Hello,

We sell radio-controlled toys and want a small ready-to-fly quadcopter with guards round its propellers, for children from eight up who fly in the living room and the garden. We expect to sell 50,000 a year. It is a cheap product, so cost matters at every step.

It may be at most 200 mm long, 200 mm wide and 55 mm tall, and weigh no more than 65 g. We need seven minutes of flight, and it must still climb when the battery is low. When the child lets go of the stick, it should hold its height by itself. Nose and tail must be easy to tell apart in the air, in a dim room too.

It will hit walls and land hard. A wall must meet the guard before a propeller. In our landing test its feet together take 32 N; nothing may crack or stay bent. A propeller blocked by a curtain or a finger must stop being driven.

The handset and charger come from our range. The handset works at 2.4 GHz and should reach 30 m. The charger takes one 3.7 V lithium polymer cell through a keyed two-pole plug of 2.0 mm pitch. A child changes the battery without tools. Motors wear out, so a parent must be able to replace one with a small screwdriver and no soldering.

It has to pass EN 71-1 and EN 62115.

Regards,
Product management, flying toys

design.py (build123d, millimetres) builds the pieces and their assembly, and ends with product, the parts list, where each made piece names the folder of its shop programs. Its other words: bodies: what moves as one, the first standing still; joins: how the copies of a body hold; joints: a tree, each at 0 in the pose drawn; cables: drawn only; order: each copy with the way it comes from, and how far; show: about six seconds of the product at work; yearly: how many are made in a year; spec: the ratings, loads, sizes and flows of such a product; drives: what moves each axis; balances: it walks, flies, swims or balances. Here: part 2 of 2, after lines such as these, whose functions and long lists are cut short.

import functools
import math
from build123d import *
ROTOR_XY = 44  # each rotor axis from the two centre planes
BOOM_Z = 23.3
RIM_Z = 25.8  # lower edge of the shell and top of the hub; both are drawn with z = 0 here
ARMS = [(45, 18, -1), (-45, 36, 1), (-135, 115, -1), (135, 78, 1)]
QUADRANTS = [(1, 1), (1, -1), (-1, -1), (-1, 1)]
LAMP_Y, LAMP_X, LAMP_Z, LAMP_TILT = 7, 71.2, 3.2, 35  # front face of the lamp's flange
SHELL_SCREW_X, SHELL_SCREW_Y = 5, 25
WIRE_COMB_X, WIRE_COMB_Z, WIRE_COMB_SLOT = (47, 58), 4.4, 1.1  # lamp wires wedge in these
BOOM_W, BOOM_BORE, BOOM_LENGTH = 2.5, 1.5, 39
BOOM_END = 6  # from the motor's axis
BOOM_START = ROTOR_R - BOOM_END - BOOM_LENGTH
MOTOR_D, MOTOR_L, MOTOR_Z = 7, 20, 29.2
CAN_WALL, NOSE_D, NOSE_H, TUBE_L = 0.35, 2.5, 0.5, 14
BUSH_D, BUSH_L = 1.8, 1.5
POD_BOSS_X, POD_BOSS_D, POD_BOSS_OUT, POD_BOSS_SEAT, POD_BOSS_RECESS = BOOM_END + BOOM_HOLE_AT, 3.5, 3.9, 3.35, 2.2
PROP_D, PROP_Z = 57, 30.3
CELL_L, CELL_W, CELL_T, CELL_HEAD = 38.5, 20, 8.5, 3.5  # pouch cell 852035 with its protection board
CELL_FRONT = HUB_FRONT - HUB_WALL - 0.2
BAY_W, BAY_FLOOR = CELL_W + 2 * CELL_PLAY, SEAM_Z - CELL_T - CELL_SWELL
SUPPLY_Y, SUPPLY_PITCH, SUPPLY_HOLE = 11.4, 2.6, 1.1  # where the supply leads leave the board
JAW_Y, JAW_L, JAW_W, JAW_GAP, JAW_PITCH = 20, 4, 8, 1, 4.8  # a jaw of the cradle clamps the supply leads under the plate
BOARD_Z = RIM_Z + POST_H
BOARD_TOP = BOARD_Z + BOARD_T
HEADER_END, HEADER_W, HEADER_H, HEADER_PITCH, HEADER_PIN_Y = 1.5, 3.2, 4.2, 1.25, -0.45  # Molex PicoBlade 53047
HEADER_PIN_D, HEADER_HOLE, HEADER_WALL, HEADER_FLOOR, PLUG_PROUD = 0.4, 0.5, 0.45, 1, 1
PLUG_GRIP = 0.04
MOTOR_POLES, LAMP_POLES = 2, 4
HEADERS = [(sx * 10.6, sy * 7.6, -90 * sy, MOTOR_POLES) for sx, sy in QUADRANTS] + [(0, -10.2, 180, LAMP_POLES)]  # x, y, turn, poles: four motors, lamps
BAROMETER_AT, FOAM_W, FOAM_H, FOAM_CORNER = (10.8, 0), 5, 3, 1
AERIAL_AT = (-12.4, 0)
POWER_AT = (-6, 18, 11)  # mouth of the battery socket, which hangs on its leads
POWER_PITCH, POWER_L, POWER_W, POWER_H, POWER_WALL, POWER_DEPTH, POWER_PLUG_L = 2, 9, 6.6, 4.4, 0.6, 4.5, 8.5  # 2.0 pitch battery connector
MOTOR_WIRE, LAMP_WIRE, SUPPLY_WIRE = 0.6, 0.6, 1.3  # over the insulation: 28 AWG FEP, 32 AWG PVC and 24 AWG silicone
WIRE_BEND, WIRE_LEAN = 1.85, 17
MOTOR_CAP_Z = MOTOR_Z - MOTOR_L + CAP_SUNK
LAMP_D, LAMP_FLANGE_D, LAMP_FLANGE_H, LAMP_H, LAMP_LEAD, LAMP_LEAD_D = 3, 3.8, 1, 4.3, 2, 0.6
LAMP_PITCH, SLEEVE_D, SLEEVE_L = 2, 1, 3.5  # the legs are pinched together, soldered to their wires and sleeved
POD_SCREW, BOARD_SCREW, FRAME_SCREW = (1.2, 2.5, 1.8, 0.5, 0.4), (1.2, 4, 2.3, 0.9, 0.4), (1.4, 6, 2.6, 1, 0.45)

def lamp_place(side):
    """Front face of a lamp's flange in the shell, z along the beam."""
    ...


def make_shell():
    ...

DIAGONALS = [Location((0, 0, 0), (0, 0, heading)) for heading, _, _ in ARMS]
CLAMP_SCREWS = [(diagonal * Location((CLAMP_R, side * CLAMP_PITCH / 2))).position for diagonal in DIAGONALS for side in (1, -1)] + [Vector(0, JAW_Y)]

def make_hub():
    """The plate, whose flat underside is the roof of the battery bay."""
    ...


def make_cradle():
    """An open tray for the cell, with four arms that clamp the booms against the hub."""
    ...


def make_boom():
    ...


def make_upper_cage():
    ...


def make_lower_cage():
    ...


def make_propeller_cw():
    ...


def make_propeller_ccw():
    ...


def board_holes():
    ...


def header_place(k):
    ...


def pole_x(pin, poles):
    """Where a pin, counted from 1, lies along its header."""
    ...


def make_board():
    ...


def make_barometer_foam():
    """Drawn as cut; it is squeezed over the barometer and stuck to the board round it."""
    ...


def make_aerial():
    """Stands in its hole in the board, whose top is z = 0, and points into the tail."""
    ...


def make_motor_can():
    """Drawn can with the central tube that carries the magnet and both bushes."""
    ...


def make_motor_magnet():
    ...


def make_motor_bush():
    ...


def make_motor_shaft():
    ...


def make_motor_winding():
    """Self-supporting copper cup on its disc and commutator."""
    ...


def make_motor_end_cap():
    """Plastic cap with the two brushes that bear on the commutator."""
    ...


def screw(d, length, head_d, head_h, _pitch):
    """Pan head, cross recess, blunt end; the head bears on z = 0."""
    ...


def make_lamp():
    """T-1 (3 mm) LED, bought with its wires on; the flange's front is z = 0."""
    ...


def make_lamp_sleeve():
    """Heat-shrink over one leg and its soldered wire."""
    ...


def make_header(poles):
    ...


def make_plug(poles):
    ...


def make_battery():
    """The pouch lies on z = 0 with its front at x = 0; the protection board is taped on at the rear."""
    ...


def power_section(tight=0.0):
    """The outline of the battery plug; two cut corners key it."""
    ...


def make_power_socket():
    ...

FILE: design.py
def make_power_plug():
    with BuildPart() as plug:
        with BuildSketch(Plane.YZ.offset(POWER_DEPTH)):
            add(power_section(PLUG_GRIP))
        extrude(amount=-POWER_PLUG_L)
        with BuildSketch(Plane.YZ.offset(POWER_DEPTH - POWER_PLUG_L)):
            with GridLocations(POWER_PITCH, 1, 2, 1):
                Rectangle(1.5, 1.6)
        extrude(amount=1, mode=Mode.SUBTRACT)
    return plug.part


# ---- Places
ARM_NAMES = ["front left", "front right", "rear right", "rear left"]
PODS = [Location((sx * ROTOR_XY, sy * ROTOR_XY, 0), (0, 0, heading)) for (sx, sy), (heading, _, _) in zip(QUADRANTS, ARMS)]
MOTORS = [pod * Location((0, 0, MOTOR_Z)) for pod in PODS]
PROPS = [Location((sx * ROTOR_XY, sy * ROTOR_XY, PROP_Z), (0, 0, blade)) for (sx, sy), (_, blade, _) in zip(QUADRANTS, ARMS)]
RIM = Location((0, 0, RIM_Z))
UPSIDE_DOWN = Location((0, 0, 0), (180, 0, 0))
CELL_Z = RIM_Z + BAY_FLOOR
CW_MOTORS, CCW_MOTORS = MOTORS[0::2], MOTORS[1::2]
BUSH_SEATS = [Location((0, 0, z)) for z in (NOSE_H - BUSH_L, -TUBE_L)]

if __name__ == "__main__":
    shell, hub, cradle, boom, upper_cage, lower_cage = make_shell(), make_hub(), make_cradle(), make_boom(), make_upper_cage(), make_lower_cage()
    propeller_cw, propeller_ccw = make_propeller_cw(), make_propeller_ccw()
    can, magnet, bush, shaft, winding, end_cap = make_motor_can(), make_motor_magnet(), make_motor_bush(), make_motor_shaft(), make_motor_winding(), make_motor_end_cap()
    header, plug, lamp, lamp_sleeve = make_header(MOTOR_POLES), make_plug(MOTOR_POLES), make_lamp(), make_lamp_sleeve()
    pod_screw, board_screw, frame_screw = (screw(*size) for size in (POD_SCREW, BOARD_SCREW, FRAME_SCREW))
    assembly = Compound(children=[
        RIM * hub,  # Hub-1
        RIM * cradle,  # Cradle-1
        RIM * shell,  # Shell-1
        *[pod * Location((-BOOM_END - BOOM_LENGTH, 0, BOOM_Z)) * boom for pod in PODS],  # Boom
        *[RIM * Location(at) * frame_screw for at in CLAMP_SCREWS],  # Cradle screw
        *[pod * upper_cage for pod in PODS],  # Upper cage
        *[pod * Location((-POD_BOSS_X, -POD_BOSS_SEAT, BOOM_Z), (90, 0, 0)) * pod_screw for pod in PODS],  # Pod screw
        *[pod * lower_cage for pod in PODS],  # Lower cage
        *[motor * can for motor in CW_MOTORS],  # Motor can CW
        *[motor * magnet for motor in CW_MOTORS],  # Motor magnet CW
        *[motor * seat * bush for motor in CW_MOTORS for seat in BUSH_SEATS],  # Motor bush CW
        *[motor * end_cap for motor in CW_MOTORS],  # Motor end cap CW
        *[motor * shaft for motor in CW_MOTORS],  # Motor shaft CW
        *[motor * winding for motor in CW_MOTORS],  # Motor winding CW
        *[motor * can for motor in CCW_MOTORS],  # Motor can CCW
        *[motor * magnet for motor in CCW_MOTORS],  # Motor magnet CCW
        *[motor * seat * bush for motor in CCW_MOTORS for seat in BUSH_SEATS],  # Motor bush CCW
        *[motor * end_cap for motor in CCW_MOTORS],  # Motor end cap CCW
        *[motor * shaft for motor in CCW_MOTORS],  # Motor shaft CCW
        *[motor * winding for motor in CCW_MOTORS],  # Motor winding CCW
        PROPS[0] * propeller_cw,  # Front propeller CW-1
        PROPS[1] * propeller_ccw,  # Front propeller CCW-1
        PROPS[2] * propeller_cw,  # Rear propeller CW-1
        PROPS[3] * propeller_ccw,  # Rear propeller CCW-1
        Location((0, 0, BOARD_Z)) * make_board(),  # Flight board-1
        *[Location((x, y, BOARD_TOP)) * board_screw for x, y in board_holes()],  # Board screw
        Location((*BAROMETER_AT, BOARD_TOP)) * make_barometer_foam(),  # Barometer foam-1
        Location((*AERIAL_AT, BOARD_TOP)) * make_aerial(),  # Aerial-1
        *[header_place(k) * header for k in range(4)],  # Board socket
        *[header_place(k) * plug for k in range(4)],  # Lead plug
        header_place(4) * make_header(LAMP_POLES),  # Lamp socket-1
        header_place(4) * make_plug(LAMP_POLES),  # Lamp plug-1
        *[RIM * lamp_place(side) * lamp for side in (1, -1)],  # Lamp
        *[RIM * lamp_place(side) * Location((0, pole * LAMP_PITCH / 2)) * lamp_sleeve for side in (1, -1) for pole in (1, -1)],  # Lamp sleeve
        *[Location((sx * SHELL_SCREW_X, sy * SHELL_SCREW_Y, BOOM_Z)) * UPSIDE_DOWN * frame_screw for sx, sy in QUADRANTS],  # Shell screw
        Location((CELL_FRONT, 0, CELL_Z)) * make_battery(),  # Battery-1
        Location(POWER_AT) * make_power_socket(),  # Battery socket-1
        Location(POWER_AT) * make_power_plug(),  # Battery plug-1
    ])


def way(place, *stations):
    """Stations (point, direction) of a cable, carried from a part's coordinates into the product's."""
    turn = Location((0, 0, 0), place.orientation)
    return [["frame", [round(v, 2) for v in (place * Location(point)).position], [round(v, 3) for v in (turn * Location(along)).position.normalized()]]
            for point, along in stations]


def arch(start, end):
    """Stations of a half circle from one upright station over to another."""
    a, b = Vector(*start[1]), Vector(*end[1])
    top = (a + b) / 2 + Vector(0, 0, (b - a).length / 2)
    return [start, *way(Location(), (top, b - a)), end]


UP, DOWN, AFT, AHEAD = (0, 0, 1), (0, 0, -1), (-1, 0, 0), (1, 0, 0)
PLUG_TOP = HEADER_H + PLUG_PROUD


def motor_lead(k, pin, colour):
    """The motor's own lead, unbroken: round the can's rim, up the inboard spines, through the boom, aside under the hub's plate,
    up through its vent and into the plug."""
    sx, sy = QUADRANTS[k]
    aside, lean = sx * sy, math.radians(WIRE_LEAN)
    y, riser = (3 - 2 * pin) * aside * MOTOR_WIRE / 2, WIRE_BEND - BOOM_END
    loop_z, low = MOTOR_CAP_Z + WIRE_BEND * math.sin(lean), BOOM_Z - MOTOR_WIRE / 2
    pod = way(PODS[k], ((riser + WIRE_BEND * (1 + math.cos(lean)), y, MOTOR_CAP_Z), (-math.sin(lean), 0, -math.cos(lean))),
              ((riser + WIRE_BEND, y, loop_z - WIRE_BEND), AFT), ((riser, y, loop_z), UP), ((riser, y, BOOM_Z - WIRE_BEND), UP), ((-BOOM_END, y, BOOM_Z), AFT))
    turned = WIRE_BEND + MOTOR_WIRE / 2
    r, out = BOOM_START - turned + aside * y, turned + 1.4
    hub = way(DIAGONALS[k], ((BOOM_START, y, low), AFT), ((r, aside * turned, low), (0, aside, 0)), ((r, aside * out, low), (0, aside, 0)),
              ((r, aside * (out + WIRE_BEND), low + WIRE_BEND), UP), ((r, aside * (out + WIRE_BEND), BOARD_Z), UP))
    over = way(Location(), ((sx * HEADERS[0][0] - sx * 2.4 + sy * y * 2, sy * 12, BOARD_TOP + PLUG_TOP), UP))
    end = way(header_place(k), *[((pole_x(pin, MOTOR_POLES), 0, z), DOWN) for z in (PLUG_TOP, HEADER_H)])
    return {"d": MOTOR_WIRE, "finish": f"{colour} plastic", "through": pod + hub + arch(over[0], end[0]) + end[1:]}


def lamp_lead(side, pole, colour):
    """From a lamp's sleeve through the combs under the nose spine and over the board into its own way of the lamp plug,
    with a bight to lift the shell by."""
    pin = {(-1, 1): 1, (-1, -1): 2, (1, 1): 3, (1, -1): 4}[side, pole]
    x = -pole_x(pin, LAMP_POLES)
    y, z = side * LAMP_WIRE / 2, WIRE_COMB_Z + 1.2 + side * pole * LAMP_WIRE / 2
    start = way(RIM * lamp_place(side), *[((0, pole * LAMP_PITCH / 2, -LAMP_FLANGE_H - back), DOWN) for back in (LAMP_LEAD, SLEEVE_L)])
    run = way(RIM, ((64, side * (LAMP_Y - 2) + pole, 1), (-1, -side, 0.9)), ((WIRE_COMB_X[1] + 1, y, z), AFT), ((WIRE_COMB_X[0] - 5, y, z), AFT),
              ((24, 2 - x, 13), (-1, 0.1, 0.4)), ((8, 4 - x, 17), AFT), ((x, -3, 17), (0, -1, 0)))
    end = way(header_place(4), *[((-x, 0, z), DOWN) for z in (PLUG_TOP, HEADER_H)])
    return {"d": LAMP_WIRE, "finish": f"{colour} plastic", "through": start + run + end}


def power_pole_y(pole):
    """Where a pole runs straight through the mated battery plug and socket: plus (1, red) outboard, minus (-1, black) inboard"""
    return POWER_AT[1] + pole * POWER_PITCH / 2


def battery_lead(pole, colour):
    """The cell's own lead, which loops out on both sides under the tail on its way to its plug."""
    x, y, z = POWER_AT[0], power_pole_y(pole), POWER_AT[2]
    half, apart = pole * POWER_PITCH / 2, pole * (SUPPLY_WIRE + 0.2) / 2
    plug_end = x + POWER_DEPTH - POWER_PLUG_L
    return {"d": SUPPLY_WIRE, "finish": f"{colour} plastic", "through": way(
        Location(), ((CELL_FRONT - CELL_L, -7 - half, CELL_Z + 4.5), AFT), ((-25 + apart, -12.4, 18.8), (0, -1, 0)), ((-29.8, -17.2 - apart, 19), AFT),
        ((-34.6 - apart, -12.4, 19.3), (0, 1, 0)), ((-36.5 - apart, 9.8, 20), (0, 1, 0)), ((-31, 15.3 + apart, 19), (1, 0, -0.3)),
        ((-24, 13.5 + apart, 15), (1, 0, -0.7)), ((plug_end - 2, y, z), AHEAD), ((plug_end + 1, y, z), AHEAD))}


def supply_lead(pole, colour):
    """From the board's pad through the hub's vent and the cradle's jaw, and in a loop down to the battery socket."""
    x, y, z = POWER_AT[0], power_pole_y(pole), POWER_AT[2]
    pad, jaw, held = pole * SUPPLY_PITCH / 2, pole * JAW_PITCH / 2, BOOM_Z - JAW_GAP / 2
    return {"d": SUPPLY_WIRE, "finish": f"{colour} plastic", "through": way(
        Location(), ((pad, SUPPLY_Y, BOARD_Z), DOWN), ((pad, SUPPLY_Y, RIM_Z + 3), DOWN), ((jaw, JAW_Y - JAW_L / 2, held), (0, 1, 0)),
        ((jaw, JAW_Y + JAW_L / 2, held), (0, 1, 0)), ((4 + 1.5 * pole, 27 - pole / 2, 18.5), (1, -0.2, -1)), ((8.5 - pole / 2, 23.5, 14 + pole), (0.3, -1, -0.6)),
        ((x + POWER_L + 0.5, y, z), AFT), ((x + POWER_L - 1, y, z), AFT))}


def screw_entry(size):
    d, length, _, _, pitch = size
    return {"bought": f"thread-forming screw for plastics {d} x {length}, pan head, cross recess, blunt end", "material": "steel", "finish": "blackened steel",
            "threads": [{"male": True, "d": d, "pitch": -pitch, "from": [0, 0, 0], "to": [0, 0, -length]}]}


def copies(name, count=4):
    return [f"{name}-{k + 1}" for k in range(count)]


def outboard(k, angle=0):
    """The direction of a boom, or one turned from it."""
    heading = math.radians(ARMS[k][0] + angle)
    return [round(math.cos(heading), 4), round(math.sin(heading), 4), 0]


def motor_part(part, k):
    """The copy of a part in one arm's motor."""
    return f"Motor {part} {'CCW' if ARMS[k][2] > 0 else 'CW'}-{k // 2 + 1}"


def motor_parts(k):
    bushes = [f"Motor bush {'CCW' if ARMS[k][2] > 0 else 'CW'}-{k // 2 * 2 + n}" for n in (1, 2)]
    return [motor_part(part, k) for part in ("can", "magnet", "end cap", "shaft", "winding")] + bushes


def arm_steps(k):
    """An arm is built at the bench, and is also the spare part."""
    return {"group": f"{ARM_NAMES[k]} arm", "steps": [
        {"put": [f"Upper cage-{k + 1}"]},
        {"put": motor_parts(k), "from": [0, 0, -1], "travel": 22},
        {"put": [f"Boom-{k + 1}"], "from": outboard(k, 180), "travel": 10},
        {"put": [f"Pod screw-{k + 1}"], "from": outboard(k, -90), "travel": 6},
        {"put": [f"Lower cage-{k + 1}"], "from": [0, 0, -1], "travel": 12}]}


def lamp_way(side):
    """A lamp comes up behind its seat and is pushed forward along its beam."""
    tilt, n = math.radians(LAMP_TILT), 1 if side > 0 else 2
    return {"put": [f"Lamp-{n}", f"Lamp sleeve-{2 * n - 1}", f"Lamp sleeve-{2 * n}"],
            "path": [[round(-5 * math.cos(tilt), 3), 0, round(-5 * math.sin(tilt), 3)], [0, 0, -10]]}


MOTOR = "coreless motor 7 x 20, shaft 1, 3.7 V, 48000 rpm free, 0.7 ohm, 2 A"
MOTOR_HANDS = {"CW": f"{MOTOR}, clockwise, red and blue leads 100 long", "CCW": f"{MOTOR}, anticlockwise, white and black leads 100 long"}
MOTOR_PARTS = {"can": ("steel, nickel plated", "nickel", 1.4), "magnet": ("neodymium magnet", "steel", 1.25), "bush": ("sintered bronze", "bronze", 0.02),
               "end cap": ("PA6", "white plastic", 0.1), "shaft": ("stainless steel", "steel", 0.14), "winding": ("copper", "copper", 0.45)}
LAMP = "pre-wired LED 3 mm, white, 3 V 20 mA, sleeved 32 AWG leads"
PROPELLERS = ["Front propeller CW-1", "Front propeller CCW-1", "Rear propeller CW-1", "Rear propeller CCW-1"]
ROTORS = [f"{name} rotor" for name in ARM_NAMES]
BLACK, ORANGE = "#141416 plastic", "#ff9a12 plastic"
# A rotor hovers at 20,700 rpm (15.25 g, 0.82 mN m, 1.2 A, 1 W of heat in the winding).
# With 0.1 ohm in cell and plug and 0.12 in each branch, full throttle gives 24 g on a fresh cell (25,500 rpm, 1.25 mN m, 1.85 A),
# 20 g at 3.7 V (1.6 A, 1.7 W of heat) and 18.5 g at 3.5 V: 1.6, 1.3 and 1.2 times the weight.
ROTOR_RPM, HOVER_TORQUE, FULL_TORQUE = 25500, 0.00082, 0.00125
LANDING_N = 32  # over fifty times the weight, on four feet


def spin(*turns):
    """Whole turns of the four rotors, each in its own sense."""
    return {rotor: 360 * count * sense for rotor, count, (_, _, sense) in zip(ROTORS, turns, ARMS)}


product = {
    "name": "Toy quadcopter with guard shell",
    "yearly": 50000,
    "pieces": {
        "Shell": {"folder": "shell", "material": "PP", "finish": BLACK},
        "Hub": {"folder": "hub", "material": "ABS", "finish": BLACK},
        "Cradle": {"folder": "cradle", "material": "ABS", "finish": BLACK},
        "Upper cage": {"folder": "upper_cage", "material": "PA6", "finish": BLACK},
        "Lower cage": {"folder": "lower_cage", "material": "PA6", "finish": BLACK},
        "Front propeller CW": {"folder": "propeller_cw", "material": "PP", "finish": ORANGE},
        "Front propeller CCW": {"folder": "propeller_ccw", "material": "PP", "finish": ORANGE},
        "Rear propeller CW": {"folder": "propeller_cw", "material": "PP", "finish": "#28282c plastic"},
        "Rear propeller CCW": {"folder": "propeller_ccw", "material": "PP", "finish": "#28282c plastic"},
        "Flight board": {"folder": "flight_board", "material": "FR4", "finish": "green plastic"},
        "Barometer foam": {"folder": "barometer_foam", "material": "foam", "finish": "dark grey foam"},
        "Aerial": {"folder": "aerial", "material": "copper", "finish": "copper"},
        "Boom": {"bought": "pultruded carbon fibre square tube 2.5 x 2.5, bore 1.5, cut to 39 and cross-drilled 1.3", "material": "carbon fibre", "finish": "#2e2c2c plastic", "grams": 0.27},
        **{f"Motor {part} {hand}": {"bought": name, "material": material, "finish": finish, "grams": grams}
           for hand, name in MOTOR_HANDS.items() for part, (material, finish, grams) in MOTOR_PARTS.items()},
        "Battery": {"bought": "lithium polymer pouch cell 852035, 3.7 V, 430 mAh, 25C, with protection board and thermistor", "material": "foil pouch, lithium polymer",
                    "finish": "silver foil", "grams": 11.5},
        "Battery plug": {"bought": "battery plug, 2 poles, 2.0 pitch, keyed, solid pins, 9 A", "material": "PA6", "finish": "white plastic", "grams": 0.15},
        "Battery socket": {"bought": "battery socket, 2 poles, 2.0 pitch, keyed, solid pins, 9 A", "material": "PA6", "finish": "white plastic", "grams": 0.2},
        "Board socket": {"bought": "board socket Molex PicoBlade 53047-0210, 2 poles, 1.25 pitch", "material": "PA6", "finish": "ivory plastic", "grams": 0.05},
        "Lead plug": {"bought": "plug Molex PicoBlade 51021-0200, 2 poles, 1.25 pitch, keyed, 2 A on 28 AWG", "material": "PA6", "finish": "white plastic", "grams": 0.04},
        "Lamp socket": {"bought": "board socket Molex PicoBlade 53047-0410, 4 poles, 1.25 pitch", "material": "PA6", "finish": "ivory plastic", "grams": 0.09},
        "Lamp plug": {"bought": "plug Molex PicoBlade 51021-0400, 4 poles, 1.25 pitch, keyed", "material": "PA6", "finish": "white plastic", "grams": 0.07},
        "Lamp": {"bought": LAMP, "material": "epoxy", "finish": "clear", "grams": 0.1},
        "Lamp sleeve": {"bought": LAMP, "material": "polyolefin", "finish": BLACK, "grams": 0.002},
        "Pod screw": screw_entry(POD_SCREW),
        "Cradle screw": screw_entry(FRAME_SCREW),
        "Board screw": screw_entry(BOARD_SCREW),
        "Shell screw": screw_entry(FRAME_SCREW),
    },
    "bodies": {"frame": ["Hub-1"], **{rotor: [motor_part("shaft", k), motor_part("winding", k), PROPELLERS[k]] for k, rotor in enumerate(ROTORS)}},

    "joins": [
        *[[motor_part("can", k), f"{cage} cage-{k + 1}", "press"] for k in range(4) for cage in ("Upper", "Lower")],
        *[[f"Lower cage-{k}", f"Upper cage-{k}", "snap"] for k in range(1, 5)],
        *[[f"Boom-{k}", f"Upper cage-{k}", "press"] for k in range(1, 5)],
        *[[name, "Hub-1", "press"] for name in copies("Boom")],  # it is also pegged, and clamped by two cradle screws
        *[[PROPELLERS[k], motor_part("shaft", k), "press"] for k in range(4)],
        *[[name, "Shell-1", "snap"] for name in copies("Lamp", 2)],
        *[[name, "Flight board-1", "solder"] for name in [*copies("Board socket"), "Lamp socket-1", "Aerial-1"]],
        ["Barometer foam-1", "Flight board-1", "glue"],
        ["Battery-1", "Cradle-1", "snap"],
        # Connectors are plugged together and come apart by hand
        *[[f"Lead plug-{k}", f"Board socket-{k}", "press"] for k in range(1, 5)],
        ["Lamp plug-1", "Lamp socket-1", "press"],
        ["Battery plug-1", "Battery socket-1", "press"],
    ],
    "joints": [{"name": rotor, "type": "hinge", "on": "frame", "moves": rotor, "at": [sx * ROTOR_XY, sy * ROTOR_XY, MOTOR_Z], "axis": [0, 0, 1]}
               for rotor, (sx, sy) in zip(ROTORS, QUADRANTS)],
    "drives": [{"joint": rotor, "by": [motor_part("can", k), motor_part("shaft", k)], "rated": HOVER_TORQUE, "peak": FULL_TORQUE, "speed": 6 * ROTOR_RPM, "brake": False}
               for k, rotor in enumerate(ROTORS)],
    "balances": True,
    # Rails. VBAT: the cell, 3.7 V (4.2 full, 2.9 at least under load), 3.7 A in hover and 8 A at most, by its 24 AWG lead and plug to the pads J7.
    # Red meets red in the keyed plug and goes to J7.1 (VBAT); black meets black and goes to J7.2 (GND).
    # +2V8: regulator U5 from VBAT, 60 mA, for the controller U1, radio U2, gyro and accelerometer U3 and barometer U4, all on the board.
    # The board is screwed hard to its posts; U3's low-pass filter, set to 42 Hz, keeps out the rotors' 330 to 425 Hz.
    # Motors, front left to rear left: from VBAT, switched by Q1 to Q4 (5 A) with flywheel diodes, sockets J1 to J4, plus (red or white) on pin 1.
    # U1 reads each motor's current on its own shunt, R12 to R15, in every pulse, and trims that motor's duty to keep it under 2 A.
    # The motors' 28 AWG leads run inside the booms. There are no brakes or encoders.
    # Lamps: 12 mA each from VBAT through R6 and R9, switched by Q5, four-pole socket J5, 32 AWG under the nose. Aerial: 30 mm of wire on pad J6.
    # Stop: the handset's command or a jam turns Q1 to Q4 off, whose gates are pulled down. A jam is a motor that for 0.2 s stays at its limit
    # or above two thirds of a blocked motor's current for its duty: 3 A at hover duty, in place of 1.2 turning freely. A low cell (3.5 V, with the sag under the measured current added back)
    # blinks the lamps and lands the aircraft under power.
    # The cell's protection board cuts a short, and the battery plug is the hard disconnect. U1's firmware is left out
    "cables": [
        *[motor_lead(k, pin, colour) for k, (_, _, sense) in enumerate(ARMS) for pin, colour in enumerate(("white", "black") if sense > 0 else ("red", "blue"), 1)],
        *[lamp_lead(side, pole, colour) for side in (1, -1) for pole, colour in ((1, "red"), (-1, "black"))],
        *[lead(pole, colour) for lead in (battery_lead, supply_lead) for pole, colour in ((1, "red"), (-1, "black"))],
    ],
    # Each arm's leads are drawn through its boom at the bench and get their plug there, on ends 35 long; the finished arm is laid into the hub,
    # and its plug passed up through the vent. The battery socket comes with the board and goes down through the left vent before the cradle
    # closes on its leads; the battery plug comes with the cell and the lamp plug with the shell. Plugs are listed where they are mated
    # A motor is changed with its arm, by one screwdriver and no solder: shell off, plug out, cradle off.
    "order": [
        {"put": ["Hub-1"]},
        {"group": "board", "steps": [{"put": ["Flight board-1"]}, {"put": [*copies("Board socket"), "Lamp socket-1"], "from": [0, 0, 1], "travel": 5},
                                     {"put": ["Aerial-1", "Barometer foam-1"], "from": [0, 0, 1], "travel": 8}]},
        {"put": ["@board"], "from": [0, 0, 1], "travel": 10},
        {"put": copies("Board screw"), "from": [0, 0, 1], "travel": 12},
        *[step for k, name in enumerate(ARM_NAMES) for step in (arm_steps(k), {"put": [f"@{name} arm"], "from": [0, 0, -1], "travel": 10})],
        {"put": ["Cradle-1"], "from": [0, 0, -1], "travel": 10},
        {"put": copies("Cradle screw", len(CLAMP_SCREWS)), "from": [0, 0, 1], "travel": 20},
        {"put": [*copies("Lead plug"), "Lamp plug-1"], "from": [0, 0, 1], "travel": 8},
        {"group": "shell", "steps": [{"put": ["Shell-1"]}, lamp_way(1), lamp_way(-1)]},
        {"put": ["@shell"], "from": [0, 0, 1], "travel": 20},
        {"put": copies("Shell screw"), "from": [0, 0, -1], "travel": 20},
        {"put": PROPELLERS, "from": [0, 0, 1], "travel": 20},
        {"put": ["Battery-1"], "from": [-1, 0, 0], "travel": 50},
        {"put": ["Battery socket-1"], "from": [0, 0, -1], "travel": 10},
        {"put": ["Battery plug-1"], "from": [-1, 0, 0], "travel": 12},
    ],
    "show": [{"light": True, "seconds": 0.5}, {"move": spin(1, 1, 1, 1), "seconds": 1}, {"move": spin(5, 5, 5, 5), "seconds": 1.3, "steady": True},
             {"move": spin(8, 8, 10, 10), "seconds": 1.2, "steady": True}, {"move": spin(13, 11, 15, 13), "seconds": 1.2, "steady": True},
             {"move": spin(14, 12, 16, 14), "seconds": 0.8}],
    "spec": {"size": [176, 172, 50], "grams": 61, "volts": 3.7, "watts": 13.6, "run_hours": 0.117,
             "loads": [{"on": "Hub-1", "newtons": LANDING_N, "way": [0, 0, -1], "at": [0, 0, RIM_Z]}]},
}
